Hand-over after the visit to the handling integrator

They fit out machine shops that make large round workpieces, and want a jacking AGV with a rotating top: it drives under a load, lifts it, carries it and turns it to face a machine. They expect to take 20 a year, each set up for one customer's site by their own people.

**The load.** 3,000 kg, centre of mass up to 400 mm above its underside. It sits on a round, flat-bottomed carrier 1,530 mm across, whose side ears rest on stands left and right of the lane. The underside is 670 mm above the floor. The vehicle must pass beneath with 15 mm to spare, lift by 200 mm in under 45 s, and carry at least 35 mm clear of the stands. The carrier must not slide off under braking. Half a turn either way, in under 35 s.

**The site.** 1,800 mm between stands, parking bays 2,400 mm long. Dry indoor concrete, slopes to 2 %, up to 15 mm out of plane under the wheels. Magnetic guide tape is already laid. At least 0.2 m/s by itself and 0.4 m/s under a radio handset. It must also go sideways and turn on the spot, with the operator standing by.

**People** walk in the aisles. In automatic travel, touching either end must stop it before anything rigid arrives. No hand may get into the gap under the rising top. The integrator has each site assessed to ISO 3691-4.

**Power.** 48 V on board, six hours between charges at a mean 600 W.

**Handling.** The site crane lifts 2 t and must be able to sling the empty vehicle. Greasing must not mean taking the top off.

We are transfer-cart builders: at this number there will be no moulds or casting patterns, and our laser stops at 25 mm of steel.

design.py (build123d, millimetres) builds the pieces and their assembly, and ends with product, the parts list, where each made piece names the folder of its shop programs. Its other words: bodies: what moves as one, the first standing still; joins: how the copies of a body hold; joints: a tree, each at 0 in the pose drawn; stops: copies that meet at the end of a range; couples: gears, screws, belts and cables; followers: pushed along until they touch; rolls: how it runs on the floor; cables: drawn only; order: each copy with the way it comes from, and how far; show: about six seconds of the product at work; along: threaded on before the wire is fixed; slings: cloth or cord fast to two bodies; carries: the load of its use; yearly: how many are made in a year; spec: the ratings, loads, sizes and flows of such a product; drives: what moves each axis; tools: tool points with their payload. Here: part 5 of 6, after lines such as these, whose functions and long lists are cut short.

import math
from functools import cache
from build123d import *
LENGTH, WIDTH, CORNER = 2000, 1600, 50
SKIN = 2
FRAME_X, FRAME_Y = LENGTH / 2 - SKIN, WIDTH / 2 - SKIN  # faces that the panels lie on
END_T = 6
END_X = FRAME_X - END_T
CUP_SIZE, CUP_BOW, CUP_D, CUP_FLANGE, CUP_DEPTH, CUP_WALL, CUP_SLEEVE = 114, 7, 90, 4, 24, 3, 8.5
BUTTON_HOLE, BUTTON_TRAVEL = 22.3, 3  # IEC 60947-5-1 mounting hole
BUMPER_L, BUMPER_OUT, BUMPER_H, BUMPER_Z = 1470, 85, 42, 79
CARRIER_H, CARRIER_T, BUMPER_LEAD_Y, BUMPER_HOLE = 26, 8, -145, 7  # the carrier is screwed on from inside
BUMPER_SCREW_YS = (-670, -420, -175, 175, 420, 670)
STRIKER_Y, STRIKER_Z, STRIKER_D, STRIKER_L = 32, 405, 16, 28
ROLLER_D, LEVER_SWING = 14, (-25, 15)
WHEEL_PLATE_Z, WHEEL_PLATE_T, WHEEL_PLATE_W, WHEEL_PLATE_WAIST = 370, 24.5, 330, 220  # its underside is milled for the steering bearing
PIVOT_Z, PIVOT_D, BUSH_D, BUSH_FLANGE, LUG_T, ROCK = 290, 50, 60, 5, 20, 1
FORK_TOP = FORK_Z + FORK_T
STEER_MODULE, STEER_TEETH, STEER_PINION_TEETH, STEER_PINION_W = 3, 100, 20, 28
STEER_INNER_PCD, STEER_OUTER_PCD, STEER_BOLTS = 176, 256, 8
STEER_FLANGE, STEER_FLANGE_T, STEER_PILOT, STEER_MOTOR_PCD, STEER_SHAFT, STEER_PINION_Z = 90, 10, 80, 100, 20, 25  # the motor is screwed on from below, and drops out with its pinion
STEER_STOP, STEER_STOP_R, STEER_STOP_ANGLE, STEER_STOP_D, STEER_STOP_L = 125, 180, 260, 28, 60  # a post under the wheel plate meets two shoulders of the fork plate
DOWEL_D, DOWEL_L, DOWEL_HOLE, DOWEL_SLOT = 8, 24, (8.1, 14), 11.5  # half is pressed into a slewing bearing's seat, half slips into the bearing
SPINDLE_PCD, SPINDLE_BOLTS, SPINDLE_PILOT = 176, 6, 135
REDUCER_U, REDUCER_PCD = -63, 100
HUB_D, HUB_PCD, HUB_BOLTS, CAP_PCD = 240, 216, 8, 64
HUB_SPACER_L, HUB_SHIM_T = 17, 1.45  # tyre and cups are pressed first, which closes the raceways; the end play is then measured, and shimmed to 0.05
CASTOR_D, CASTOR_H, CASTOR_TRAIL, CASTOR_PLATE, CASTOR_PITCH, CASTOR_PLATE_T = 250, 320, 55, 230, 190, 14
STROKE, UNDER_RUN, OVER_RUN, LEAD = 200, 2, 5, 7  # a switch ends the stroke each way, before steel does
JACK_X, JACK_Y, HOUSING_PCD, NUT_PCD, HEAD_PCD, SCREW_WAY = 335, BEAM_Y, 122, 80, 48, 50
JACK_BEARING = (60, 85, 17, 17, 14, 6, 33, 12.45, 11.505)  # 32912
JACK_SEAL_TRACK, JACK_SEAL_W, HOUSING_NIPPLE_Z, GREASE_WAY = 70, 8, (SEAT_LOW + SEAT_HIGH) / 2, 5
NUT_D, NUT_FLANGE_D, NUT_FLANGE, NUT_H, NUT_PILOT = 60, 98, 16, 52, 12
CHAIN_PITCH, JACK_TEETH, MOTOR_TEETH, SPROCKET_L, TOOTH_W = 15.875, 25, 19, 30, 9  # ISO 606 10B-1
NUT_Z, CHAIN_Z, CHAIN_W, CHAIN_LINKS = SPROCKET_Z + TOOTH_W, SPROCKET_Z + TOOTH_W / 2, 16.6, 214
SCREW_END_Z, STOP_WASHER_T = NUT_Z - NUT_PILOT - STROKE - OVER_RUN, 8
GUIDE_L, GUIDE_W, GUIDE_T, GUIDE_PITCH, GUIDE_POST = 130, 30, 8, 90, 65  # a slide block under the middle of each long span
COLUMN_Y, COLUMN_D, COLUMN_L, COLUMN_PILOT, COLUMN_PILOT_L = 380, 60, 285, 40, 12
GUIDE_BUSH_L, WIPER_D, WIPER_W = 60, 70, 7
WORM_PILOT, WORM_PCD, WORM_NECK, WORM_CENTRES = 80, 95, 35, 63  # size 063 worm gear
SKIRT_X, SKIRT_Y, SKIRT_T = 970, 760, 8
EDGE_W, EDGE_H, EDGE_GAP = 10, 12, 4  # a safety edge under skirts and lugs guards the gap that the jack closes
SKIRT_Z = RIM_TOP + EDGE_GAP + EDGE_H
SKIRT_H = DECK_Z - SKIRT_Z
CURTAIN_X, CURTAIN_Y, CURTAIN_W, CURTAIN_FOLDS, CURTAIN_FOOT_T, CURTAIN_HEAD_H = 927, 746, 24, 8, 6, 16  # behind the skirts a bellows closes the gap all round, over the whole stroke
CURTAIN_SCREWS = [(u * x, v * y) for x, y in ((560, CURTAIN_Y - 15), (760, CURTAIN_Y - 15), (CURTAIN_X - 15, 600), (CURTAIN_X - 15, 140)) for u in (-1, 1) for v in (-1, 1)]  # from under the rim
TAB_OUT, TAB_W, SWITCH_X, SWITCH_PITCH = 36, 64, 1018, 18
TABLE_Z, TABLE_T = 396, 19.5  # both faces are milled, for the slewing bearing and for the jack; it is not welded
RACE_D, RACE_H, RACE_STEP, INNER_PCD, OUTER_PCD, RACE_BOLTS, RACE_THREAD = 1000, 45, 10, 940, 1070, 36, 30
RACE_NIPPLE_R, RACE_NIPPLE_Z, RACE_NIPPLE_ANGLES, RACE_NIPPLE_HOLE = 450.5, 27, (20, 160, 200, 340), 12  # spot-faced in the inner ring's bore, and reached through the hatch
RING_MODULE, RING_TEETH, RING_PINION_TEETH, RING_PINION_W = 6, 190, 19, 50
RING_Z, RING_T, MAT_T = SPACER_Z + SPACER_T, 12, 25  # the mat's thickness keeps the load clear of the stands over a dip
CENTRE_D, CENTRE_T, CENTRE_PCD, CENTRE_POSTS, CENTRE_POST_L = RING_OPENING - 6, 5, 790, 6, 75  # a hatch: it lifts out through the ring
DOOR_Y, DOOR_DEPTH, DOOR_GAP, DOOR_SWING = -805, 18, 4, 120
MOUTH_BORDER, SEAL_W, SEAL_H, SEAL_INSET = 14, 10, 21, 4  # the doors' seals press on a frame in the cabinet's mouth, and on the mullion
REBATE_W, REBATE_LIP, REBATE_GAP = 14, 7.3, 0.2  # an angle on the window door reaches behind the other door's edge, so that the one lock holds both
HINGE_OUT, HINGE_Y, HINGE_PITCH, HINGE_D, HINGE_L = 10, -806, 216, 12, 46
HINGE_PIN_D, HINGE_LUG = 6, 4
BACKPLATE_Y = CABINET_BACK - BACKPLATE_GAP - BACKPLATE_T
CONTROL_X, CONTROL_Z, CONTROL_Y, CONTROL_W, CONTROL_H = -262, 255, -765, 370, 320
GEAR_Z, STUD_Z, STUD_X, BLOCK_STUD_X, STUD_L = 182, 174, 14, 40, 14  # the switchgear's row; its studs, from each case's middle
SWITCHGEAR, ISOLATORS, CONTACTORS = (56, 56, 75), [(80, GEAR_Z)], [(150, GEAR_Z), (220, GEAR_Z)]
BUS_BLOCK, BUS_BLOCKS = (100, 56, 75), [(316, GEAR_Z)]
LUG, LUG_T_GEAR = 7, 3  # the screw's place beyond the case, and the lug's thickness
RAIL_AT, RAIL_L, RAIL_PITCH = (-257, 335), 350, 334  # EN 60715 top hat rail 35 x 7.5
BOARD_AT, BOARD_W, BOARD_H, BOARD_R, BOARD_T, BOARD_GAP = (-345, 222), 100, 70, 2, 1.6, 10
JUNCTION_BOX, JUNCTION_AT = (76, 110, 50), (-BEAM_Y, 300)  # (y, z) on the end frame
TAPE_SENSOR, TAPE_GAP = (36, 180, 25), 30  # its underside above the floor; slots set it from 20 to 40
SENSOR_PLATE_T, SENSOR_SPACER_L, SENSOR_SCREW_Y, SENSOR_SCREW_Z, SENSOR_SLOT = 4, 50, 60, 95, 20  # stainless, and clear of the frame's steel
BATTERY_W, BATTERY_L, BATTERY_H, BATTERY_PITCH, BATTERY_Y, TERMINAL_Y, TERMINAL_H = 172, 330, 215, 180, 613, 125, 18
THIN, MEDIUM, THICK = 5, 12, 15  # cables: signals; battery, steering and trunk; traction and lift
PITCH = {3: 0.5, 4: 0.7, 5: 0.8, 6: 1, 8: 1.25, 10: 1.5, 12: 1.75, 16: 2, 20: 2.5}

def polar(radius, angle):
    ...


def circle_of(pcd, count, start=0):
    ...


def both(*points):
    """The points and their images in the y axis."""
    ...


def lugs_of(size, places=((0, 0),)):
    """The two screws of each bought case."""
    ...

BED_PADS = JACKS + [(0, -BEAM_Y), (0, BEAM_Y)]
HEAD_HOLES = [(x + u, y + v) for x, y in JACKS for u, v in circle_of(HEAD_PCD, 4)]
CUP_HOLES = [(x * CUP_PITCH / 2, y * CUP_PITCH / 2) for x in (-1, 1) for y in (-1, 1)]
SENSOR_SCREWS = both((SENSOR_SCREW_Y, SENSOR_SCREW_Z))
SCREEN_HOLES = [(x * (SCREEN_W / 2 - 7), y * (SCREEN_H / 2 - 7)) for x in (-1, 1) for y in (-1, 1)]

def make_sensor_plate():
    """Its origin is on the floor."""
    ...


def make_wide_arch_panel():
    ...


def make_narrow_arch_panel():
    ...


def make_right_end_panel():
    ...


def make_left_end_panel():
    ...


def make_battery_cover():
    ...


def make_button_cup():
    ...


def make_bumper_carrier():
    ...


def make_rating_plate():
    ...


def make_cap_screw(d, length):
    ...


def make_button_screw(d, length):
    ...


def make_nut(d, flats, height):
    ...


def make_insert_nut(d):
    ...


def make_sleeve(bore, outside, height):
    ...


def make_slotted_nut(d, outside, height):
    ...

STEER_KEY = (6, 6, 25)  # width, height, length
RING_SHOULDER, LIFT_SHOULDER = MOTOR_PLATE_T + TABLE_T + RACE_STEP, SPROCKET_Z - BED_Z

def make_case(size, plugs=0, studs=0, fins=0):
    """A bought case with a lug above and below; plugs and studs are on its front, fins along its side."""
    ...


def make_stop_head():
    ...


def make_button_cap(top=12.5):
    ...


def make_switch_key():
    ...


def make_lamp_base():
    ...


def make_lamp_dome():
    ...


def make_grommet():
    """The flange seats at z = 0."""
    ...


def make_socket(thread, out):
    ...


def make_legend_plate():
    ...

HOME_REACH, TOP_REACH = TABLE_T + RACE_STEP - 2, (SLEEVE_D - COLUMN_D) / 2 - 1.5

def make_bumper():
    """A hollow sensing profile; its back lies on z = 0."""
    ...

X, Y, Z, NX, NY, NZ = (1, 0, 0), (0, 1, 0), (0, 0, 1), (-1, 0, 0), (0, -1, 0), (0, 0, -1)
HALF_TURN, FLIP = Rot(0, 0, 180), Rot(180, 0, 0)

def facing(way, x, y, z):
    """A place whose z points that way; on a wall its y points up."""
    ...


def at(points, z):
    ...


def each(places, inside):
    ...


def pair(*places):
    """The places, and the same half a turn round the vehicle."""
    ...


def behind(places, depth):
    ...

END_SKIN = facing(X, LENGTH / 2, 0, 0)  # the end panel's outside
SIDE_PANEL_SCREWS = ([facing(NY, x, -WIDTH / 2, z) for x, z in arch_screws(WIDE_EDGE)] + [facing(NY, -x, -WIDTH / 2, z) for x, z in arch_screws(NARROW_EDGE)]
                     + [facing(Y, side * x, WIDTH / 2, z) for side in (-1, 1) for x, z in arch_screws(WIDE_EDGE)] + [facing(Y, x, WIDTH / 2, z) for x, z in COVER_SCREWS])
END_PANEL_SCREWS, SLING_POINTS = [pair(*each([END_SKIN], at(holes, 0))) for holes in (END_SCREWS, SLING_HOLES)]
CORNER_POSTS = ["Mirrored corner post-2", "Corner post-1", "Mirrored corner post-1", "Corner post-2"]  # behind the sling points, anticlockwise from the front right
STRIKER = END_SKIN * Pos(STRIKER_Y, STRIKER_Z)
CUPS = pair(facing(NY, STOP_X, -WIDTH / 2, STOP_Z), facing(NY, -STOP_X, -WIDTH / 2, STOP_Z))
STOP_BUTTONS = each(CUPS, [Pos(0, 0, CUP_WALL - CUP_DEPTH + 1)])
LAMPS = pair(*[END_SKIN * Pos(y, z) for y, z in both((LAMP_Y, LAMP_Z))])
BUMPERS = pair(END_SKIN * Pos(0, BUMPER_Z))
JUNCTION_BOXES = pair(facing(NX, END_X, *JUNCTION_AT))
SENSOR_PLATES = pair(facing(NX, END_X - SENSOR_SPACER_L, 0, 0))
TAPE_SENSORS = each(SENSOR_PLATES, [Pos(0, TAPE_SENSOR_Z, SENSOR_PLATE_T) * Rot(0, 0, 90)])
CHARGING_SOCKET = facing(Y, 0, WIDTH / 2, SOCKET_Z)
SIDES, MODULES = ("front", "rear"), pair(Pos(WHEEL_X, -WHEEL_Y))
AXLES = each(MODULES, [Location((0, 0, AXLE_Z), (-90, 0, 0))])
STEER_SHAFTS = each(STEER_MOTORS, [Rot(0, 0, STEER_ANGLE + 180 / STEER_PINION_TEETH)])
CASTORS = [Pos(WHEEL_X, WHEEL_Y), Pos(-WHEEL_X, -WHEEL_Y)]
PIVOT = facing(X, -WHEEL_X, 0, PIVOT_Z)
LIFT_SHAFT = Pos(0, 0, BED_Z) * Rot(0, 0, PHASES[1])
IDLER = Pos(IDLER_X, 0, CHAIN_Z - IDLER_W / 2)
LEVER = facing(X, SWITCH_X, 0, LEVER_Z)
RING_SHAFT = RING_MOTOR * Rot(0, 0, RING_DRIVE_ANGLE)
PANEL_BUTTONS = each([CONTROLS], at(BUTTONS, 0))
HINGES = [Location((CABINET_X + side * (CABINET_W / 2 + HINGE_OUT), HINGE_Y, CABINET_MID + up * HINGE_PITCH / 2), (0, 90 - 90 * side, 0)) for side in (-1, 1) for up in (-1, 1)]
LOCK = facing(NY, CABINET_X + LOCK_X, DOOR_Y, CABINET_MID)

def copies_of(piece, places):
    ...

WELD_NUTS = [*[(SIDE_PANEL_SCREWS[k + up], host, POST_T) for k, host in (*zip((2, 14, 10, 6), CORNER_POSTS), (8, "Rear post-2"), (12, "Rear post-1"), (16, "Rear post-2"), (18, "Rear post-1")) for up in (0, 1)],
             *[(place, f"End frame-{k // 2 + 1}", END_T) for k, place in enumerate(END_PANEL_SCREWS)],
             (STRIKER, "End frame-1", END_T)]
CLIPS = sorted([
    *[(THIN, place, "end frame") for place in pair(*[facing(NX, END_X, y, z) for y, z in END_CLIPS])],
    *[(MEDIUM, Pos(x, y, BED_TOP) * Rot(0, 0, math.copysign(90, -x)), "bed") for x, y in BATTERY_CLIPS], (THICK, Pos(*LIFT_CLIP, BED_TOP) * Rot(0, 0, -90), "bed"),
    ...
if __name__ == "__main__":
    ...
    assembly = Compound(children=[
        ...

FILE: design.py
        *copies_of(make_slotted_nut(22, 29, 6), behind(STOP_BUTTONS, CUP_WALL + 1) + behind(PANEL_BUTTONS + LAMPS, SKIN)),  # Ring nut
        PANEL_BUTTONS[0] * make_button_cap(),  # Start button cap-1
        PANEL_BUTTONS[1] * make_button_cap(),  # Halt button cap-1
        PANEL_BUTTONS[2] * make_switch_key(),  # Switch key-1
        *copies_of(make_legend_plate(), each(PANEL_BUTTONS, [Pos(0, -28)])),  # Legend plate
        *copies_of(make_stop_head(), STOP_BUTTONS),  # Emergency stop button

        *copies_of(make_wide_arch_panel(), pair(facing(NY, 0, -FRAME_Y, 0)) + [facing(NY, 0, WIDTH / 2, 0)]),  # Wide arch panel
        facing(Y, 0, -WIDTH / 2, 0) * make_narrow_arch_panel(),  # Narrow arch panel-1
        facing(X, FRAME_X, 0, 0) * make_right_end_panel(),  # Right end panel-1
        facing(NX, -FRAME_X, 0, 0) * make_left_end_panel(),  # Left end panel-1
        facing(Y, 0, FRAME_Y, 0) * make_battery_cover(),  # Battery cover-1
        *copies_of(make_button_screw(8, 16), SIDE_PANEL_SCREWS + END_PANEL_SCREWS),  # Panel screw
        *copies_of(make_button_screw(12, 25), SLING_POINTS),  # Sling point screw
        *copies_of(make_button_cup(), CUPS),  # Button cup
        *copies_of(make_sleeve(6.3, CUP_SLEEVE, CUP_FLANGE), each(CUPS, at(CUP_HOLES, 0))),  # Cup sleeve
        *copies_of(make_button_screw(6, 16), each(CUPS, at(CUP_HOLES, CUP_FLANGE))),  # Cup screw

        *copies_of(make_insert_nut(6), behind(each(CUPS, at(CUP_HOLES, 0)), SKIN)),  # Cup nut
        *copies_of(make_sleeve(BUTTON_HOLE, 60, 1), each(STOP_BUTTONS, [Pos(0, 0, -1)])),  # Stop disc
        *copies_of(make_lamp_base(), LAMPS),  # Lamp base
        *copies_of(make_lamp_dome(), LAMPS),  # Lamp dome
        *copies_of(make_bumper_carrier(), BUMPERS),  # Bumper carrier
        *copies_of(make_cap_screw(6, 16), behind(each(BUMPERS, [Pos(y, 0) for y in BUMPER_SCREW_YS]), SKIN + END_T)),  # Bumper screw
        *copies_of(make_bumper(), BUMPERS),  # Bumper
        STRIKER * make_sleeve(8.4, STRIKER_D, STRIKER_L),  # Striker-1
        STRIKER * Pos(0, 0, STRIKER_L) * make_cap_screw(8, 45),  # Striker screw-1
        END_SKIN * Pos(640, 180) * make_rating_plate(),  # Rating plate-1
        CHARGING_SOCKET * make_socket(32, 12),  # Charging socket-1
        CHARGING_SOCKET * Pos(0, 0, -SKIN) * FLIP * make_nut(32, 36, 4),  # Charging socket nut-1
        *copies_of(make_grommet(), [*pair(facing(NX, END_X, BUMPER_LEAD_Y, BUMPER_Z)), facing(NX, SKIRT_X - SKIRT_T, 0, SKIRT_Z + SKIRT_H / 2)]),  # Grommet
        *copies_of(make_case(JUNCTION_BOX), JUNCTION_BOXES),  # Junction box
        *copies_of(make_sleeve(5.3, 12, SENSOR_SPACER_L), each(SENSOR_PLATES, at(SENSOR_SCREWS, -SENSOR_SPACER_L))),  # Sensor spacer
        *copies_of(make_sensor_plate(), SENSOR_PLATES),  # Sensor plate
        *copies_of(make_sleeve(5.3, 10, 1), each(SENSOR_PLATES, at(SENSOR_SCREWS, SENSOR_PLATE_T))),  # Sensor plate washer
        *copies_of(make_cap_screw(5, 60), each(SENSOR_PLATES, at(SENSOR_SCREWS, SENSOR_PLATE_T + 1))),  # Sensor plate screw
        *copies_of(make_case(TAPE_SENSOR), TAPE_SENSORS),  # Tape sensor
        *copies_of(make_cap_screw(4, 8), each(JUNCTION_BOXES, at(lugs_of(JUNCTION_BOX), LUG_T_GEAR)) + each(TAPE_SENSORS, at(lugs_of(TAPE_SENSOR), LUG_T_GEAR))),  # Sensor screw
    ])


# ================================================================ product
S235, S355, DC01, C45 = "mild steel S235", "structural steel S355", "steel DC01", "steel C45"
YELLOW, GREY, WHITE, RING_GREY, ZINC = "#f2b91c paint", "#7d8486 paint", "#e9e7de paint", "#34373c paint", "zinc steel"
MADE = {
    (S355, YELLOW): ["Girder", "Table"],
    (S235, YELLOW): ["Corner post", "Mirrored corner post", "Rim", "Deck", "Side skirt", "End skirt", "Lifting lug", "Deck post", "Centre plate"],
    (S235, RING_GREY): ["End frame", "Bulkhead", "Front post", "Post brace", "Rear post", "Battery tray", "Battery stop", "Bed pad", "Ring spacer"],
    (S355, RING_GREY): ["Main beam", "Foot pad", "Rocker stop", "Bed", "Wheel plate", "Wheel plate rib", "Axle web", "Axle diaphragm", "Sling block", "Pivot lug", "Rocker web", "Fork plate", "Fork cheek", "Fork gusset", "Ring"],
    (S235, ZINC): ["Keeper", "Castor riser", "Hub cap", "Slip ring stay", "Idler slide", "Ring motor plate", "Battery clamp bar", "Bumper carrier", "Backplate"],
    (S355, ZINC): ["Column cap", "Locator foot", "Locator upright"],
    (C45, ZINC): ["Hub", "Drive cover", "Jack housing", "Guide sleeve"],
    (C45, "blackened steel"): ["Spindle", "Nut spindle", "Idler post"],
    ("alloy steel 42CrMo4", "ground steel"): ["Pivot pin"],
    ("alloy steel 42CrMo4", "chrome"): ["Guide column"],
    ("case-hardening steel 16MnCr5", "blackened steel"): ["Steering pinion", "Ring pinion"],
    ("aluminium 5052-H32", "aluminium"): ["Belly plate"],
    (DC01, GREY): ["Wide arch panel", "Narrow arch panel", "Right end panel", "Left end panel", "Battery cover"],
    (DC01, WHITE): ["Cabinet shell", "Right cabinet side", "Left cabinet side", "Cabinet frame", "Mullion", "Mullion lug", "Window door", "Door rebate", "Lock door"],
    (DC01, "#b4afb6 paint"): ["Control panel"],
    ("rubber NBR", "#3d4046 rubber"): ["Ring mat", "Window gasket"],
    ("rubber NBR", "black rubber"): ["Locator pad"],
    ("foam", "black foam"): ["Battery packer", "Tray pad"],
    ("acetal (POM)", "black plastic"): ["Chain guide"],
    ("copper", "tin"): ["Bus bar"],
    ("acrylic", "clear"): ["Window"],
    ("PA12", "black plastic"): ["Button cup"],
    ("stainless steel 304", "stainless steel 304"): ["Rating plate", "Door label", "Sensor plate"],
    ("FR4", "green plastic"): ["Output board"],
}
# Screws in steel, on what turns or travels, are fitted with medium thread lock.
STANDARD = {
    "Keeper screw": "ISO4762 M8x20", "Spindle screw": "ISO4762 M12x40", "Reducer screw": "ISO4762 M10x30", "Drive cover screw": "ISO4762 M10x30", "Hub cap screw": "ISO7380 M5x12",
    "Fork screw": "ISO4762 M10x40", "Module screw": "ISO4762 M10x45", "Steering motor screw": "ISO4762 M6x25", "Steering pinion screw with thread lock": "ISO7380 M6x16", "Castor screw": "ISO4762 M12x80",
    "Lift motor screw": "ISO4762 M8x35", "Shaft end screw with thread lock": "ISO4762 M8x20", "Housing screw": "ISO4762 M10x45", "Bed screw": "ISO4762 M10x30",
    "Idler washer": "ISO7089 M12", "Slide screw": "ISO4762 M12x40", "Idler screw": "ISO4762 M12x90", "Chain guide screw": "ISO10642 M6x20", "Deck screw": "ISO4762 M10x35",
    "Nut flange screw with thread lock": "ISO4762 M8x35", "Stop washer screw with thread lock": "ISO4762 M16x40", "Dowel": f"ISO2338 {DOWEL_D}x{DOWEL_L}", "Steering stop screw": "ISO4762 M12x80",
    "Terminal nut": "ISO4032 M8", "Sensor plate washer": "ISO7089 M5", "Sensor plate screw": "ISO4762 M5x60",
    "Slip ring screw": "ISO4762 M5x25", "Stay screw": "ISO4762 M6x12", "Sleeve screw": "ISO4762 M8x35", "Curtain screw": "ISO7380 M4x12", "Hatch plug": "ISO4026 M8x6",
    "Ring motor screw": "ISO4762 M8x25", "Setting washer": "ISO7089 M12", "Motor plate screw": "ISO4762 M12x30", "Belly plate screw": "ISO7380 M4x8", "Clip washer": "ISO7089 M5", "Clip screw": "ISO4762 M5x8",
    "Pole screw": "ISO4762 M8x16",
    "Column screw": "ISO4762 M20x50", "Table screw": "ISO4762 M8x35", "Limit switch screw": "ISO10642 M5x20", "Race screw": "ISO4762 M12x60", "Centre plate screw": "ISO10642 M6x16",
    "Ring screw": "ISO10642 M12x60", "Locator screw": "ISO4762 M12x30", "Tie rod": "ROD M8x255", "Tie rod nut": "ISO7040 M8",
    "Cabinet clinch nut": "CLINCH M6", "Cabinet screw": "ISO4762 M6x12", "Backplate standoff": "STANDOFF M6x8", "Backplate screw": "ISO4762 M6x12", "Gear screw": "ISO4762 M4x8", "Mullion screw": "ISO4762 M4x8",
    "Ring controller screw": "ISO4762 M4x16", "Board screw": "ISO4762 M3x6", "Control panel screw": "ISO7380 M5x12", "Touch screen screw": "ISO4762 M4x8", "Panel screw": "ISO7380 M8x16",
    "Cup screw": "ISO7380 M6x16", "Cup nut": "ISO7040 M6", "Bumper screw": "ISO4762 M6x16", "Striker screw": "ISO4762 M8x45", "Sensor screw": "ISO4762 M4x8",
}


def bought(name, material, finish, grams, *threads):
    return {"bought": name, "material": material, "finish": finish, "grams": grams, **({"threads": [t for group in threads for t in group]} if threads else {})}


def tapped(d, z0, z1, points=((0, 0),), pitch=None, male=False):
    return [{"male": male, "d": d, "pitch": pitch or PITCH[d], "from": [x, y, z0], "to": [x, y, z1]} for x, y in points]


def threaded(d, z0, z1, pitch=None):
    return tapped(d, z0, z1, pitch=pitch, male=True)


def standoff(d, length, stud):
    return bought(f"hexagon standoff M{d} x {length:g}, male-female", "steel", ZINC, round(0.02 * d * d * length), threaded(d, 0, -stud), tapped(d, length, length - min(2.6 * d, length - 2)))


def studs(size, stud_x):
    return tapped(8, size[2], size[2] + STUD_L, both((stud_x, STUD_Z - GEAR_Z)), male=True)


TRACTION = "planetary gearbox servo drive 48 V 1.5 kW 3000 rpm, ratio 80:1, output ISO 14 8 x 36 x 42, with spring brake 8 N m and its hand release, and absolute safety encoder"
STEERING = "planetary gear servo motor 48 V 400 W 3000 rpm, ratio 50:1, square output flange 90, with multi-turn absolute safety encoder"
LIFTING = "worm gear servo motor 48 V 1 kW 3000 rpm, ratio 50:1, output 112 N m, ISO 14 6 x 23 x 28 in a long bearing neck, with spring brake 4 N m and multi-turn absolute safety encoder"
TURNING = "worm gear motor 24 V 250 W 1500 rpm, brushed, suppressed, ratio 150:1, output 120 N m, ISO 14 6 x 23 x 28, with torque limiter 240 N m, spring brake 2 N m and encoder"
STEERING_RING = "four-point slewing bearing 150 x 306 x 40, 100 teeth module 3, sealed, dowel seats to drawing, static 180 kN"
SLEWING_RING = "four-point slewing bearing 900 x 1152 x 55, 190 teeth module 6, NBR seals, four grease ports M6 in the bore, home mark, dowel seats to drawing, static 1200 kN"
LEAD_SET = "lead screw set Tr40x7, travelling screw with pinned head, grease bore and tapped end, rotating flanged bronze nut, 50 kN"
CASTOR = "twin-wheel swivel castor 250, polyurethane on cast iron, ball bearings, 2000 kg"
SLIP_RING = "slip ring 80 x 130 for two servo motors, 60 V: 4 ways of 40 A, 80 A peak, 4 of 12 A, 30 A peak, 16 screened gold ways for brake and encoders, keyed plugs, IP54"
CURTAIN = f"lift table bellows {2 * CURTAIN_X} x {2 * CURTAIN_Y}, {CURTAIN_FOLDS} stiffened folds of coated fabric, 42 shut to 280 open, with tapped foot frame and self-adhesive head frame"
OPERATOR = "22 mm modular switchgear: emergency stop buttons 2 NC, push buttons and key switch 1 NO, 24 V"
HUB_ROLLERS, JACK_ROLLERS = "taper roller bearing 32928, 140 x 190 x 32", "taper roller bearing 32912, 60 x 85 x 17"
SWITCH, LAMP, SCREEN = "roller lever limit switch 24 V, 2 NC with positive opening, IP65", "LED dome lamp 24 V 2 W, white, 22 mm stem, IP65", "touch screen 8 inch 24 V 8 W"
HINGE, CAM_LOCK = "weld-on cabinet side hinge 46 x 12 with loose pin, stop at 120 degrees", "cam lock 19 x 25, cam 45, quarter turn"
CONTROLLER = "brushed motor controller 1212P, 24 V, 90 A peak, brake output"
IDLER_WHEEL = "idler sprocket 10B-1, 17 teeth, with sealed ball bearing, bore 16"
BEARING_STEEL = "bearing steel 100Cr6"
BOUGHT = {
    "Weld nut": bought("hexagon weld nut DIN929 M8", S235, RING_GREY, 5, tapped(8, -0.9, 6.5)),
    **{f"{size} clip {part}": bought(f"P-clip {d} mm, band 12 wide, rubber-lined steel, M5", *made_of) for size, d, band, liner in (("Small", THIN, 4.2, 0.6), ("Medium", MEDIUM, 5.9, 1.3), ("Large", THICK, 6.6, 1.6))
       for part, made_of in (("band", ("steel", ZINC, band)), ("liner", ("rubber", "black rubber", liner)))},
    "Pivot bush": bought("flanged bush 50 x 60 x 25, bronze with graphite plugs", "phosphor bronze", "phosphor bronze", 210),
    "Pivot shim": bought("shim ring DIN988 50 x 62 x 2", "steel", "steel", 17),
    "Rocker buffer": bought("rubber buffer 30 x 20, stud M8", "rubber NR", "black rubber", 35, threaded(8, 0, -10)),
    "Traction reducer": bought(TRACTION, "steel", "dark grey paint", 4200, tapped(10, REDUCER_U, REDUCER_U + 20, circle_of(REDUCER_PCD, 4, 45))),
    "Traction planet carrier": bought(TRACTION, "steel", "steel", 2800),
    "Traction sun": bought(TRACTION, "steel", "steel", 240),
    "Traction stator": bought(TRACTION, "steel", "black paint", 5200),
    "Traction rotor": bought(TRACTION, "steel", "steel", 2400),
    "Traction brake": bought(TRACTION, "steel", ZINC, 1400),
    "Traction encoder": bought(TRACTION, "PA6-GF30", "black plastic", 120),
    "Steering key": bought("parallel key DIN6885 A {} x {} x {}, steel C45".format(*STEER_KEY), C45, "steel", 6.7),
    "Tyre": bought("press-on band tyre 300 x 100 - 240, polyurethane 93 Shore A on a steel band, 2000 kg", "steel", "#9a7a26 rubber", 6000),
    "Hub bearing outer ring": bought(HUB_ROLLERS, BEARING_STEEL, "ground steel", 750),
    "Hub bearing inner ring": bought(HUB_ROLLERS, BEARING_STEEL, "ground steel", 1750),
    "Hub bearing spacer": bought(f"bearing spacer ring 140 x 150 x {HUB_SPACER_L}, ground", BEARING_STEEL, "ground steel", 304),
    "Hub shim": bought("laminated shim ring 140 x 150 x 2, peeled to size in layers of 0.025", "stainless steel 304", "stainless steel 304", 26),
    "Hub seal": bought("rotary shaft seal 160 x 190 x 10, type AS, nbr", "rubber NBR", "black rubber", 110),
    "Hub lock nut": bought("self-locking bearing nut M140x2, 165 x 18", "steel", "blackened steel", 820, tapped(140, 0, 18, pitch=2)),
    "Steering bearing inner ring": bought(STEERING_RING, "alloy steel 42CrMo4", "ground steel", 4600),
    "Steering bearing outer ring": bought(STEERING_RING, "alloy steel 42CrMo4", "blackened steel", 8600, tapped(10, WHEEL_PLATE_Z - FORK_TOP, 4, circle_of(STEER_OUTER_PCD, STEER_BOLTS, 22.5))),
    "Steering motor": bought(STEERING, "aluminium", "black paint", 3700),
    "Steering output shaft": bought(STEERING, "steel", "steel", 330, tapped(6, STEER_PINION_Z + STEER_PINION_W - 0.5, STEER_PINION_Z + STEER_PINION_W - 15.5)),
    "Steering pinion washer": bought("large washer 6.6 x 30 x 2", "steel", ZINC, 10),
    "Steering stop": bought(f"spacer sleeve 13 x {STEER_STOP_D} x {STEER_STOP_L}", "steel", ZINC, 227),
    "Slip ring rotor": bought(SLIP_RING, "aluminium", "aluminium", 1100),
    "Slip ring case": bought(SLIP_RING, "aluminium", "black paint", 800),
    "Castor plate": bought(CASTOR, "steel", "dark grey paint", 8000),
    "Castor fork": bought(CASTOR, "steel", "dark grey paint", 7000),
    "Castor wheel": bought(CASTOR, "cast iron", "#4a3f22 rubber", 12000),
    "Lift motor": bought(LIFTING, "aluminium", "#8d99a3 paint", 9500, tapped(8, 0, -18, circle_of(WORM_PCD, 4, 45))),
    "Lift output shaft": bought(LIFTING, "steel", "steel", 1570, tapped(8, LIFT_SHOULDER + SPROCKET_L - 0.5, LIFT_SHOULDER + SPROCKET_L - 20.5)),
    "Motor sprocket": bought("sprocket 10B-1, 19 teeth, bore ISO 14 6 x 23 x 28", C45, "blackened steel", 825),
    "Shaft end washer": bought("large washer 9 x 38 x 3", "steel", ZINC, 25),
    "Idler inner ring": bought(IDLER_WHEEL, BEARING_STEEL, "ground steel", 45),
    "Idler sprocket": bought(IDLER_WHEEL, C45, "blackened steel", 370),
    "Jack bearing outer ring": bought(JACK_ROLLERS, BEARING_STEEL, "ground steel", 93),
    "Jack bearing inner ring": bought(JACK_ROLLERS, BEARING_STEEL, "ground steel", 192),
    "Jack seal": bought(f"rotary shaft seal {JACK_SEAL_TRACK} x {JACK_BEARING[1]} x {JACK_SEAL_W}, type AS, nbr", "rubber NBR", "black rubber", 24),
    "Grease nipple": bought("grease nipple M6, DIN 71412 A, straight", ZINC, ZINC, 3.1, threaded(6, -5.5, 0)),
    "Lead screw": bought(LEAD_SET, C45, "steel", 2930, tapped(8, 0, -20, circle_of(HEAD_PCD, 4)), tapped(16, SCREW_END_Z - TABLE_Z, SCREW_END_Z - TABLE_Z + 36)),
    "Lead nut": bought(LEAD_SET, "phosphor bronze", "phosphor bronze", 1550),
    "Stop washer": bought(f"heavy washer 17.5 x 46 x {STOP_WASHER_T}, hardened", "steel", "blackened steel", 89),
    "Jack lock nut": bought("self-locking bearing nut M60x2, 80 x 11", "steel", "blackened steel", 175, tapped(60, 0, 11, pitch=2)),
    "Jack sprocket": bought(f"plate sprocket 10B-1, 25 teeth, bore {NUT_D}, four holes on {NUT_PCD}", C45, "blackened steel", 620),
    "Chain": bought(f"roller chain 10B-1, simplex, {CHAIN_LINKS} pitches, with connecting link", "steel", "grey steel", 3200),
    "Chain guide standoff": standoff(6, GUIDE_POST, 10),
    "Guide bush": bought(f"wrapped composite bush 60 x 65 x {GUIDE_BUSH_L}", "mild steel strip with sintered bronze and PTFE lining", "tin-plated steel", 220),
    "Column wiper": bought(f"rod wiper {COLUMN_D} x {WIPER_D} x {WIPER_W}, nbr in a press-in case", "rubber NBR", "black rubber", 18),
    "Curtain foot": bought(CURTAIN, "aluminium", "#c99a1a paint", 3300, tapped(4, 0, CURTAIN_FOOT_T, CURTAIN_SCREWS)),
    "Curtain": bought(CURTAIN, "polyester fabric", "#c99a1a rubber", 1200),
    "Curtain head": bought(CURTAIN, "PVC", "black plastic", 1100),
    "Hatch seal": bought(f"self-adhesive lip seal 9 x 3, made up as a ring of {CENTRE_D}", "rubber EPDM", "black rubber", 32),
    "Limit switch": bought(SWITCH, "PA6-GF30", "black plastic", 70, tapped(5, 0, -14, [(0, -SWITCH_PITCH / 2), (0, SWITCH_PITCH / 2)])),
    "Limit switch head": bought(SWITCH, "zinc", "#b9c6d2 paint", 70),
    "Limit switch lever": bought(SWITCH, "steel", ZINC, 22),
    "Home switch": bought("inductive home switch M12x1, 24 V, 4 mm", "brass", "nickel", 35, threaded(12, 0, HOME_REACH, 1)),
    "Top switch": bought("inductive safety limit switch M12x1, 24 V, 2 mm, flush, two channels", "brass", "nickel", 25, threaded(12, 0, TOP_REACH, 1)),
    "Safety edge": bought(f"pressure-sensitive safety edge {EDGE_W} x {EDGE_H}, made up as a frame with four spurs, self-adhesive, 8.2 kilohm end resistor", "rubber EPDM", "#c99a1a rubber", 600),
    "Ring motor": bought(TURNING, "aluminium", "#8d99a3 paint", 10000, tapped(8, 0, -18, circle_of(WORM_PCD, 4, 45))),
    "Ring output shaft": bought(TURNING, "steel", "steel", 1220, tapped(8, RING_SHOULDER + RING_PINION_W - 0.5, RING_SHOULDER + RING_PINION_W - 20.5)),
    "Slewing bearing inner ring": bought(SLEWING_RING, "alloy steel 42CrMo4", "ground steel", 50000,
                                         [{"male": False, "d": 6, "pitch": PITCH[6], "from": [*polar(RACE_NIPPLE_R, a), RACE_NIPPLE_Z], "to": [*polar(RACE_NIPPLE_R + RACE_NIPPLE_HOLE, a), RACE_NIPPLE_Z]} for a in RACE_NIPPLE_ANGLES]),
    "Slewing bearing outer ring": bought(SLEWING_RING, "alloy steel 42CrMo4", "blackened steel", 77000, tapped(12, RACE_H, RACE_H - RACE_THREAD, circle_of(OUTER_PCD, RACE_BOLTS))),
    "Centre standoff": standoff(6, CENTRE_POST_L, 12),
    "Board standoff": standoff(3, BOARD_GAP, 5),
    "Control panel standoff": standoff(5, BACKPLATE_Y - CONTROL_Y, 6),
    "Gland nut": bought("hex lock nut M25x1.5, 32 across flats, 6 high", "PA6", "grey plastic", 3, tapped(25, 0, 6, pitch=1.5)),
    "Antenna": bought("puck antenna 433 MHz, stud M20", "ABS", "black plastic", 45, threaded(20, 0, -12, 1.5)),
    "Socket nut": bought("hex lock nut M20x1.5, 24 across flats, 3 high", "brass", "nickel", 5, tapped(20, 0, 3, pitch=1.5)),
    "Battery": bought("sealed lead-acid battery 12 V 100 Ah, with grips", "ABS", "dark grey plastic", 29500,
                      tapped(8, BATTERY_H + TERMINAL_H, BATTERY_H + TERMINAL_H - 14, [(0, -TERMINAL_Y), (0, TERMINAL_Y)])),  # the lugs, screws and boots on seven of the poles go with their cables
    "Battery fuse": bought("pole-mounted fuse block with cover, fuses 125 A and 30 A, 58 V DC", "copper", "red plastic", 190),
    "Door magnet": bought("magnetic door catch 14 x 18.5, 60 N, stud M4", "steel", "nickel", 18, threaded(4, 0, -5)),
    "Hinge fixed half": bought("frame half of a " + HINGE, S235, "black paint", 35),
    "Hinge moving half": bought("door half of a " + HINGE, S235, "black paint", 22),
    "Hinge pin": bought("headed grooved pin 6 x 43 of a " + HINGE, "steel C45", "blackened steel", 10),
    "Lock barrel": bought(CAM_LOCK, "zinc", "chrome", 22, threaded(19, 0, -19, 1)),
    "Lock plug": bought(CAM_LOCK, "zinc", "chrome", 28),
    "Lock cam": bought(CAM_LOCK, "steel", ZINC, 12),
    "Lock nut": bought("hex lock nut M19x1, 22 across flats, 2.5 high", "steel", ZINC, 3, tapped(19, 0, 2.5, pitch=1)),
    "Cable gland": bought("cable gland M25x1.5, 9 to 17 mm, with inserts for thinner cables", "PA6", "grey plastic", 19, threaded(25, 0, -9, 1.5)),
    "Small cable gland": bought("cable gland M16x1.5, 4.5 to 10 mm", "PA6", "grey plastic", 8, threaded(16, 0, -8, 1.5)),
    "Small gland nut": bought("hex lock nut M16x1.5, 22 across flats, 5 high", "PA6", "grey plastic", 2, tapped(16, 0, 5, pitch=1.5)),
    "Cabinet vent": bought("membrane vent plug M16x1.5, IP66", "PA6", "grey plastic", 4, threaded(16, 0, -8, 1.5)),
    "Door seal": bought(f"hollow door seal {SEAL_W} x {SEAL_H}, soft EPDM sponge, 0.04 N a mm at most when squeezed 2.5, self-adhesive, made up as a frame", "rubber EPDM", "black rubber", 70),
    "Legend plate": bought("blank legend plate 42 x 13, self-adhesive", "PVC", "dark grey plastic", 0.7),
    "Large servo driver": bought("servo driver 48 V, 40 A, 80 A peak, 24 V logic input, CAN, safe torque off, encoder output, brake output", "aluminium", "black paint", 950),
    "Small servo driver": bought("servo driver 48 V, 12 A, 30 A peak, 24 V logic input, CAN, safe torque off, encoder output", "aluminium", "black paint", 520),
    "Ring converter": bought("DC converter 48 V to 24 V, 30 A, with enable input", "aluminium", "aluminium", 800),
    "Control converter": bought("isolated DC converter 48 V to 24 V, 10 A", "aluminium", "aluminium", 600),
    "Control fuse": bought("fuse holder with fuse 10 A, 80 V DC", "PA6-GF30", "black plastic", 130),
    "Brake chopper": bought("shunt regulator 24 V, clamps at 27 V, with brake resistor 400 W peak", "aluminium", "aluminium", 230),
    "Precharge module": bought("precharge module 48 V, resistor 10 ohm 50 W with relay, voltage monitor, time-out and ready contact, coil 24 V", "aluminium", "aluminium", 180),
    "Isolator": bought("battery isolator switch 150 A, 80 V DC", "PA6-GF30", "red plastic", 260, studs(SWITCHGEAR, STUD_X)),
    "Contactor": bought("DC contactor 150 A with mirror contact, coil 24 V with suppressor", "PA6-GF30", "black plastic", 430, studs(SWITCHGEAR, STUD_X)),
    "Fused distribution block": bought("fused distribution block, two poles, 6 ways, 150 A", "PA6-GF30", "grey plastic", 380, studs(BUS_BLOCK, BLOCK_STUD_X)),
    "Power lug": bought("tubular cable lug 25 mm2, M8", "copper", "tin", 12),
    "Ring motor controller": bought(CONTROLLER, "ABS", "black plastic", 290),
    **{f"Controller {use} plug": bought(CONTROLLER, "PA6", "white plastic", 3) for use in ("logic", "programmer", "brake")},
    "Controller blade": bought(CONTROLLER, "brass", "tin", 0.4),
    "Controller sleeve": bought(CONTROLLER, "steel", ZINC, 3),
    "Rail": bought(f"top hat rail EN 60715 35 x 7.5, {RAIL_L} long", "steel", ZINC, 95),
    "Vehicle controller": bought("programmable controller 24 V 10 W with CAN, spring clip for the rail", "PC-ABS", "dark grey plastic", 420),
    "Safety relay": bought("configurable two-channel safety relay 24 V, with inputs for contact edges and for feedback, four pairs of safe outputs, spring clip for the rail", "PA6", "yellow plastic", 280),
    "Speed monitor": bought("safe speed, direction and position monitor 24 V for five encoders, spring clip for the rail", "PA6", "yellow plastic", 300),
    "Radio receiver": bought("radio remote receiver 24 V with safe stop and enabling outputs and sounder, spring clip for the rail", "PC-ABS", "grey plastic", 140),
    "Terminal row": bought("row of 20 terminal blocks, spring clip for the rail", "PA6", "grey plastic", 170),
    "Touch screen case": bought(SCREEN, "PC-ABS", "#55586a plastic", 750, tapped(4, 0, 7, SCREEN_HOLES)),
    "Touch screen glass": bought(SCREEN, "glass", "#6c6a7c plastic", 50),
    "Button barrel": bought(OPERATOR, "PA6", "black plastic", 14, threaded(22, 0, -14, 1.5)),
    "Button contacts": bought(OPERATOR, "PA6", "grey plastic", 28),
    "Start button cap": bought(OPERATOR, "PC", "green plastic", 3),
    "Halt button cap": bought(OPERATOR, "PC", "red plastic", 3),
    "Switch key": bought(OPERATOR, "zinc", "dark grey plastic", 14),
    "Emergency stop button": bought(OPERATOR, "PA6", "red plastic", 14),
    "Ring nut": bought("slotted round panel nut M22x1.5, 29 wide, 6 thick", "PA6", "grey plastic", 3, tapped(22, 0, 6, pitch=1.5)),
    "Cup sleeve": bought("spacer sleeve 6.3 x 8.5 x 4", "steel", ZINC, 1),
    "Grommet": bought("rubber cable grommet for a hole of 11, cable 5", "rubber EPDM", "black rubber", 1),
    "Stop disc": bought("yellow backing washer 60 for a 22 mm stop button", "PVC", "yellow plastic", 3),
    "Lamp base": bought(LAMP, "PA6", "black plastic", 45, threaded(22, 0, -16, 1.5)),
    "Lamp dome": bought(LAMP, "PC", "white plastic", 15),
    "Bumper": bought(f"safety contact bumper profile 85 x 42, {BUMPER_L} long, two channels", "rubber EPDM", "#3a3a3a rubber", 3200),
    "Striker": bought("spacer sleeve 8.4 x 16 x 28", "steel", ZINC, 32),
    "Sling point screw": bought("button head screw M12 x 25, ISO 7380", "steel", ZINC, 30, threaded(12, 0, -25)),
    "Charging socket": bought("charging socket M32 with cap, 48 V 25 A, fused, with pilot contact", "PA6", "black plastic", 60, threaded(32, 0, -32, 1.5)),
    "Charging socket nut": bought("hex lock nut M32x1.5, 36 across flats, 4 high", "brass", "nickel", 11, tapped(32, 0, 4, pitch=1.5)),
    "Junction box": bought("junction box 76 x 110 x 50 with terminals, IP65", "PC", "grey plastic", 210),
    "Sensor spacer": bought(f"spacer sleeve 5.3 x 12 x {SENSOR_SPACER_L}", "stainless steel 304", "stainless steel 304", 36),
    "Tape sensor": bought("magnetic guide tape sensor 24 V, 16 points, with marker detection, CAN", "aluminium", "black paint", 260),
}
PIECES = {name: {"folder": name.lower().replace(" ", "_"), "material": material, "finish": finish} for (material, finish), names in MADE.items() for name in names}
PIECES |= {name: {"bought": size} for name, size in STANDARD.items()} | BOUGHT
PIECES["Locator screw"]["finish"], PIECES["Centre plate screw"]["finish"], PIECES["Hatch plug"]["finish"] = "blackened steel", YELLOW, YELLOW
for bright in ("Panel screw", "Cup screw", "Drive cover screw", "Hub cap screw", "Striker screw"):
    PIECES[bright]["finish"] = ZINC


def some(name, count=1, group=0, after=0):
    """The names of one group of copies."""
    return [f"{name}-{after + group * count + k + 1}" for k in range(count)]


def ones(names, group=0):
    return [f"{name}-{group + 1}" for name in names.split(", ")]


def put(copies, way=None, travel=60):
    copies = [copies] if isinstance(copies, str) else copies
    return {"put": copies, "from": list(way), "travel": travel} if way else {"put": copies}


def led(copies, *path):
    return {"put": copies, "path": [list(move) for move in path]}


def group(name, steps, way, travel):
    return [{"group": name, "steps": steps}, put("@" + name, way, travel)]


def door_steps(k, name, leaf, fittings):
    """The door passes over the hinges' stop lugs; the left hinges are the right ones upside down. The window door's rebate goes in behind the other door."""
    up, hook = 2 * k - 1, [(DOOR_GAP - REBATE_LIP - 0.3, 0, 0)] * (k == 0)
    return [{"group": name, "steps": [put(leaf), put(some("Hinge moving half", 2, k), (NX, X)[k]), *fittings, put(ones("Door seal", k), Y, 30)]},
            led(["@" + name], (0, 0, up * (HINGE_LUG + 0.5)), *hook, (0, -60, 0)), led(some("Hinge pin", 2, k), (0, 0, up * HINGE_L), (0, -40, 0))]


def spot(place, point=(0, 0, 0)):
    return [round(v, 2) for v in (place * Pos(*point)).position]


def way_of(place, way=Z):
    return [round(v, 4) for v in (place * Pos(*way)).position - place.position]


def joined(kind, base, *others):
    return [[other, base, kind] for other in others]


def hinge(name, on, place, way=Z, **more):
    return {"name": name, "type": "hinge", "on": on, "moves": name, "at": spot(place), "axis": way_of(place, way), **more}


def clip_parts(k):
    """The band and liner of one of CLIPS."""
    d = CLIPS[k][0]
    size = {THIN: "Small", MEDIUM: "Medium", THICK: "Large"}[d]
    return ones(f"{size} clip band, {size} clip liner", sum(other == d for other, _, _ in CLIPS[:k]))


def clips_on(carrier):
    return [name for k, (_, _, on) in enumerate(CLIPS) if on == carrier for name in clip_parts(k) + ones("Clip washer, Clip screw", k)]


def clip_steps(carrier, reach=25, *onward):
    """Each washer slides in under its clip's loop."""
    steps = []
    for k, (_, place, on) in enumerate(CLIPS):
        out, aside = [reach * v for v in way_of(place)], [2 * v for v in way_of(place, Y)]
        steps += [led(clip_parts(k), out, *onward), led(ones("Clip washer", k), aside, out, *onward), led(ones("Clip screw", k), out, *onward)] * (on == carrier)
    return steps


BODIES = {
    "chassis": ["Main beam-1"],
    "rocker": [*ones("Wheel plate, Steering bearing outer ring, Castor plate, Steering stop, Steering stop screw, Slip ring case, Slip ring stay", 1), *some("Rocker web", 2), *some("Pivot bush", 2), *some("Pivot shim", 2),
               *some("Module screw", STEER_BOLTS, 1), *some("Dowel", 2, 3), *some("Castor riser", 2, 1), *some("Castor screw", 4, 1), *some("Wheel plate rib", 2, 1), *some("Stay screw", 2, 1)],
    "lift": [*ones("Deck, Table, Safety edge, Limit switch, Limit switch head, Home switch, Ring motor, Ring motor plate, Slewing bearing inner ring, Centre plate, Hatch seal, Curtain head"), *some("Side skirt", 2), *some("End skirt", 2),
             *some("Lifting lug", 4), *some("Girder", 2), *some("Deck post", 4), *some("Deck screw", 4), *some("Limit switch screw", 2), *some("Ring motor screw", 4), *some("Setting washer", 4), *some("Motor plate screw", 4),
             *some("Race screw", RACE_BOLTS), *some("Dowel", 2, 4), *some("Centre standoff", CENTRE_POSTS), *some("Centre plate screw", CENTRE_POSTS), *some("Lead screw", 4), *some("Stop washer", 4),
             *some("Stop washer screw with thread lock", 4), *some("Guide column", 2), *some("Column cap", 2), *some("Column screw", 2), *some("Table screw", len(HEAD_HOLES)), *some("Grease nipple", 8, after=4),
             *some("Hatch plug", 2), "Grommet-3", *clips_on("lift")],
    "ring": [*ones("Slewing bearing outer ring, Ring spacer, Ring, Ring mat"),
             *some("Ring screw", RACE_BOLTS), *some("Locator pad", 4), *some("Setting washer", 8, after=4), *some("Locator foot", 4), *some("Locator upright", 4), *some("Locator screw", 8)],
    "switch lever": ["Limit switch lever-1"],
    "ring pinion": [*ones("Ring output shaft, Ring pinion"), "Shaft end washer-2", "Shaft end screw with thread lock-2"],
    "lift motor": ones("Lift output shaft, Motor sprocket, Shaft end washer, Shaft end screw with thread lock"),
    "idler": ["Idler sprocket-1"],
    "window door": [*ones("Window door, Door rebate, Window gasket, Window, Door label, Door seal"), *some("Hinge moving half", 2)],
    "lock door": [*ones("Lock door, Lock barrel, Lock nut"), "Door seal-2", *some("Hinge moving half", 2, 1)],
    "lock": ones("Lock plug, Lock cam"),
}
JOINTS = [
    hinge("rocker", "chassis", PIVOT, range=[-ROCK, ROCK], holds_by="load"),  # the floor holds it, and turns it where it is uneven
    {"name": "lift", "type": "slide", "on": "chassis", "moves": "lift", "at": [0, 0, TABLE_Z], "axis": Z, "range": [-UNDER_RUN, STROKE + OVER_RUN]},
    hinge("ring", "lift", Pos(0, 0, RING_Z), range=[-180, 180]),  # it has no stop and could turn on; the range is the controller's
    hinge("switch lever", "lift", LEVER, range=list(LEVER_SWING)),
    hinge("ring pinion", "lift", RING_SHAFT),
    hinge("lift motor", "chassis", LIFT_SHAFT),
    hinge("idler", "chassis", IDLER),
    hinge("window door", "chassis", HINGES[0], range=[0, DOOR_SWING], after={"lock": 90, "lock door": 90}),
    hinge("lock door", "chassis", HINGES[2], range=[0, DOOR_SWING], after={"lock": 90}),
    hinge("lock", "lock door", LOCK, range=[0, 90], holds_by=["Lock plug-1", "Lock barrel-1"]),
]
STOPS = [
    {"joint": "rocker", "at": ROCK, "between": ["Rocker web-1", "Rocker buffer-1"]}, {"joint": "rocker", "at": -ROCK, "between": ["Rocker web-1", "Rocker buffer-2"]},
    {"joint": "lift", "at": -UNDER_RUN, "between": ones("Lead screw, Lead nut")}, {"joint": "lift", "at": STROKE + OVER_RUN, "between": ones("Stop washer, Lead nut")},
    {"joint": "window door", "at": 0, "between": ["Window door-1", "Door magnet-1"]}, {"joint": "window door", "at": DOOR_SWING, "between": ["Hinge moving half-1", "Hinge fixed half-1"]},
    {"joint": "lock door", "at": 0, "between": ["Lock door-1", "Door magnet-2"]}, {"joint": "lock door", "at": DOOR_SWING, "between": ["Hinge moving half-3", "Hinge fixed half-3"]},
    *[{"joint": "lock", "at": angle, "between": ["Lock plug-1", "Lock barrel-1"]} for angle in (0, 90)],
]
COUPLES = [{"follows": "ring pinion", "drive": "ring", "ratio": -RING_TEETH / RING_PINION_TEETH, "between": ["Ring pinion-1", "Slewing bearing outer ring-1"]},
           {"follows": "jack nut 1", "drive": "lift", "ratio": -360 / LEAD, "between": ["Lead nut-1", "Lead screw-1"], "unit": True},
           {"follows": "lift motor", "drive": "jack nut 1", "between": ["Motor sprocket-1", "Jack sprocket-1"], "belt": "Chain-1", "crossed": True},
           {"follows": "idler", "drive": "lift motor", "between": ["Idler sprocket-1", "Motor sprocket-1"], "belt": "Chain-1"}]

# Jack: 3.2 N m x 50 x 0.7 x 25 / 19 on four screws of efficiency 0.33. Ring: 1.6 N m x 150 x 0.5 x 10.
DRIVES = [{"joint": "lift", "by": ["Lift motor-1", "Lift output shaft-1"], "rated": 42000, "peak": 80000, "speed": 5.3, "brake": True},
          {"joint": "ring", "by": ["Ring motor-1", "Ring output shaft-1"], "rated": 1200, "peak": 2400, "speed": 6, "brake": True}]
# The deck stays on its screws. The limit switch ends the way down, the top switch the way up; each acts on the safety relay, 2 and 3 mm before steel meets.
# As the nuts wear, the lift motor's count at the top switch grows: the controller warns at 1 mm of wear, and refuses to lift at 1.5.
# One chain turns all four nuts, so that a break stops them together. The ring's torque limiter slips when the chassis is braked in a turn.
# The chassis, rocker, forks, deck and locators are MAG fillet welded, the cabinet TIG. Pivot lugs and rocker webs are welded on a mandrel through their bores.
# The ends of webs and ribs are bevelled by hand and welded through over their last 60, and the toes are ground smooth
JOINS = [
    *[j for k in (0, 1) for j in joined("weld", f"Main beam-{k + 1}", *some("Bulkhead", 2), *some("End frame", 2), *some("Axle web", 2), *some("Pivot lug", 2), *some("Foot pad", 2, 1 - k), *ones("Rocker stop, Axle diaphragm", k))],
    *[[pad, f"Main beam-{1 + (y > 0)}", "weld"] for pad, (_, y) in zip(some("Bed pad", len(BED_PADS)), BED_PADS)],
    *joined("weld", "Wheel plate-1", *some("Wheel plate rib", 2), *some("Axle web", 2), *some("Axle diaphragm", 2)), *[j for web in some("Axle web", 2) for j in joined("weld", web, *some("Axle diaphragm", 2))],
    *joined("weld", "Wheel plate-2", *some("Wheel plate rib", 2, 1), *some("Rocker web", 2)),
    *joined("weld", "Battery tray-1", *some("Bulkhead", 2), *some("Battery stop", 2)),
    *[j for k in (0, 1) for j in (*joined("weld", f"Bulkhead-{k + 1}", *ones("Rear post, Post brace", k)), [*ones("Post brace, Front post", k), "weld"])],
    *[[nut, host, "weld"] for nut, (_, host, _) in zip(some("Weld nut", len(WELD_NUTS)), WELD_NUTS)],
    *joined("weld", "End frame-1", *CORNER_POSTS[:2]), *joined("weld", "End frame-2", *CORNER_POSTS[2:]), *[[block, post, "weld"] for block, post in zip(some("Sling block", 4), CORNER_POSTS)],
    *joined("weld", "Rim-1", *some("Bulkhead", 2), *some("End frame", 2), *CORNER_POSTS, *some("Sling block", 4), *some("Front post", 2), *some("Rear post", 2)),
    *joined("weld", "Deck-1", *some("Side skirt", 2), *some("End skirt", 2), *some("Lifting lug", 4), *some("Girder", 2), *some("Deck post", 4)),
    *[j for k in (0, 1) for j in joined("weld", f"Side skirt-{k + 1}", *some("End skirt", 2), *some("Lifting lug", 2, k))],
    *[[foot, upright, "weld"] for foot, upright in zip(some("Locator foot", 4), some("Locator upright", 4))],
    *joined("weld", "Cabinet shell-1", "Right cabinet side-1", "Left cabinet side-1", "Cabinet frame-1", *some("Mullion lug", 2)), *joined("weld", "Cabinet frame-1", "Right cabinet side-1", "Left cabinet side-1"),
    *joined("weld", "Left cabinet side-1", *some("Hinge fixed half", 2)), *joined("weld", "Right cabinet side-1", *some("Hinge fixed half", 2, 1)),
    *[[f"Hinge pin-{k}", f"Hinge fixed half-{k}", "press"] for k in (1, 2, 3, 4)],
    *joined("weld", "Window door-1", "Door rebate-1", *some("Hinge moving half", 2)), *joined("weld", "Lock door-1", *some("Hinge moving half", 2, 1)),
    *joined("press", "Cabinet shell-1", *some("Cabinet clinch nut", 6), *some("Backplate standoff", 6)),
    *[j for k, seat in enumerate((*some("Fork plate", 2), *some("Wheel plate", 2), "Table-1")) for j in joined("press", seat, *some("Dowel", 2, k))],
    *[[f"Pivot bush-{k}", f"Rocker web-{k}", "press"] for k in (1, 2)], *[j for k in (0, 1) for j in joined("press", *ones("Guide sleeve, Guide bush, Column wiper", k))],
    *[[grommet, plate, "press"] for grommet, plate in zip(some("Grommet", 3), ("End frame-1", "End frame-2", "End skirt-1"))],  # they snap in by a rear lip
    *joined("clamp", "Rail-1", *ones("Vehicle controller, Safety relay, Speed monitor, Radio receiver, Terminal row")),
    *[[packer, f"Battery-{min(k + 1, 4)}", "glue"] for k, packer in enumerate(some("Battery packer", 5))], *joined("glue", "Battery tray-1", *some("Tray pad", 2)),
    *[[f"Bumper-{k}", f"Bumper carrier-{k}", "glue"] for k in (1, 2)], *joined("glue", "Safety edge-1", *some("Side skirt", 2), *some("End skirt", 2), *some("Lifting lug", 4)),
    *joined("glue", "Window door-1", "Door seal-1", "Door label-1"), ["Door seal-2", "Lock door-1", "glue"], *joined("glue", "Control panel-1", *some("Legend plate", 3)),
    *joined("glue", "Window gasket-1", "Window door-1", "Window-1"), ["Rating plate-1", "Right end panel-1", "glue"], *[[*ones("Locator pad, Locator upright", k), "glue"] for k in range(4)],
    *joined("glue", "Curtain head-1", "Deck-1", "Curtain-1"), ["Curtain-1", "Curtain foot-1", "glue"], ["Hatch seal-1", "Centre plate-1", "glue"],
    ["Ring mat-1", "Ring-1", "rests"],  # the locators key the mat, which lifts off to bare the ring's screws
]

MODULE_STEPS, CASTOR_STEPS, JACK_STEPS = [], [], []
for k, side in enumerate(SIDES):
    steer, wheel, rotor, pinion_body, carrier = f"{side} steering", f"{side} wheel", f"{side} rotor", f"{side} steering pinion", ("chassis", "rocker")[k]
    BODIES[steer] = [*ones("Fork plate, Fork cheek, Spindle, Traction reducer, Traction stator, Traction brake, Traction encoder, Hub bearing spacer, Hub shim, Hub lock nut, Steering bearing inner ring, Steering motor, Slip ring rotor", k),
                     *some("Fork gusset", 2, k), *some("Spindle screw", SPINDLE_BOLTS, k), *some("Reducer screw", 4, k), *some("Hub bearing inner ring", 2, k), *some("Fork screw", STEER_BOLTS, k), *some("Steering motor screw", 4, k),
                     *some("Slip ring screw", 4, k), *some("Dowel", 2, k), *clips_on(steer)]
    BODIES[wheel] = [*ones("Hub, Tyre, Hub seal, Drive cover, Hub cap, Traction planet carrier", k), *some("Hub bearing outer ring", 2, k), *some("Drive cover screw", HUB_BOLTS, k), *some("Hub cap screw", 3, k)]
    BODIES[rotor] = ones("Traction rotor, Traction sun", k)
    BODIES[pinion_body] = ones("Steering output shaft, Steering key, Steering pinion, Steering pinion washer, Steering pinion screw with thread lock", k)
    BODIES[f"{side} castor"], BODIES[f"{side} castor wheel"] = ones("Castor fork", k), ones("Castor wheel", k)
    # The driver keeps the steering 5 degrees off its stops
    JOINTS += [hinge(steer, carrier, MODULES[k] * Pos(0, 0, FORK_TOP), range=[-STEER_STOP, STEER_STOP]), hinge(wheel, steer, Pos(spot(AXLES[k])), Y), hinge(rotor, steer, Pos(spot(AXLES[k])), Y),
               hinge(pinion_body, steer, STEER_SHAFTS[k]), hinge(f"{side} castor", carrier, CASTORS[k] * Pos(0, 0, CASTOR_H)),
               hinge(f"{side} castor wheel", f"{side} castor", CASTORS[k] * Pos(CASTOR_TRAIL, 0, CASTOR_D / 2), Y)]
    STOPS += [{"joint": steer, "at": end, "between": ones("Fork plate, Steering stop", k)} for end in (-STEER_STOP, STEER_STOP)]
    COUPLES += [{"follows": rotor, "drive": wheel, "ratio": 80, "between": ones("Traction sun, Traction planet carrier", k), "unit": True},
                {"follows": pinion_body, "drive": steer, "ratio": STEER_TEETH / STEER_PINION_TEETH, "between": ones("Steering pinion, Steering bearing outer ring", k)}]
    # Wheel: 4.8 N m x 80 x 0.9. Steering: 1.27 N m x 50 x 0.85 x 5.
    DRIVES += [{"joint": wheel, "by": ones("Traction stator, Traction rotor", k), "rated": 340, "peak": 700, "speed": 225, "brake": True},
               {"joint": steer, "by": ones("Steering motor, Steering output shaft", k), "rated": 270, "peak": 540, "speed": 72, "brake": False}]
    JOINS += [*joined("weld", f"Fork plate-{k + 1}", f"Fork cheek-{k + 1}", *some("Fork gusset", 2, k)), *joined("weld", f"Fork cheek-{k + 1}", *some("Fork gusset", 2, k)),
              *joined("press", f"Hub-{k + 1}", *ones("Tyre, Hub seal", k), *some("Hub bearing outer ring", 2, k))]
    inboard, outboard = way_of(AXLES[k]), way_of(AXLES[k], NZ)
    hub_steps = [put(ones("Hub", k)), put(ones("Tyre", k), outboard, 110), put(ones("Hub bearing outer ring, Hub bearing inner ring", 2 * k), inboard), put(ones("Hub bearing spacer", k), outboard),
                 put(ones("Hub shim", k), outboard), put(ones("Hub bearing outer ring, Hub bearing inner ring", 2 * k + 1), outboard), put(ones("Hub seal", k), inboard, 20)]
    MODULE_STEPS += [put(some("Dowel", 2, k + 2), NZ), *group(f"{side} drive module", [
        put(ones("Fork plate", k)), put(ones("Fork cheek", k), NZ), put(some("Fork gusset", 2, k), NZ), put(some("Dowel", 2, k), Z), *clip_steps(steer),
        put(ones("Spindle", k), outboard), put(some("Spindle screw", SPINDLE_BOLTS, k), inboard),
        put(ones("Traction reducer, Traction planet carrier, Traction sun, Traction stator, Traction rotor, Traction brake, Traction encoder", k), inboard, 330),
        put(some("Reducer screw", 4, k), outboard),
        *group(f"{side} hub", hub_steps, outboard, 190), put(ones("Hub lock nut", k), outboard, 90),
        put(ones("Drive cover", k), outboard, 95), put(some("Drive cover screw", HUB_BOLTS, k), outboard), put(ones("Hub cap", k), outboard), put(some("Hub cap screw", 3, k), outboard),
        put(ones("Steering bearing inner ring, Steering bearing outer ring", k), Z), put(some("Fork screw", STEER_BOLTS, k), Z),
        put(ones("Slip ring rotor, Slip ring case", k), Z), put(some("Slip ring screw", 4, k), Z, 150)], NZ, 460), put(some("Module screw", STEER_BOLTS, k), Z),
        put(ones("Slip ring stay", k), Z, 80), put(some("Stay screw", 2, k), Z, 90),
        {"group": f"{side} steering drive", "steps": [put(ones("Steering motor, Steering output shaft", k)), put(ones("Steering key", k), way_of(STEER_SHAFTS[k], X), 8), put(ones("Steering pinion", k), Z),
                                                      put(ones("Steering pinion washer", k), Z), put(ones("Steering pinion screw with thread lock", k), Z)]},
        led([f"@{side} steering drive"], (0, 0, -65), [10 * v for v in inboard], (0, 0, -315)), put(some("Steering motor screw", 4, k), NZ, 330),
        put(ones("Steering stop", k), NZ), put(ones("Steering stop screw", k), NZ, 90)]
    CASTOR_STEPS += [put(some("Castor riser", 2, k), NZ, 330), put(ones("Castor plate, Castor fork, Castor wheel", k), NZ, 330), put(some("Castor screw", 4, k), NZ, 90)]
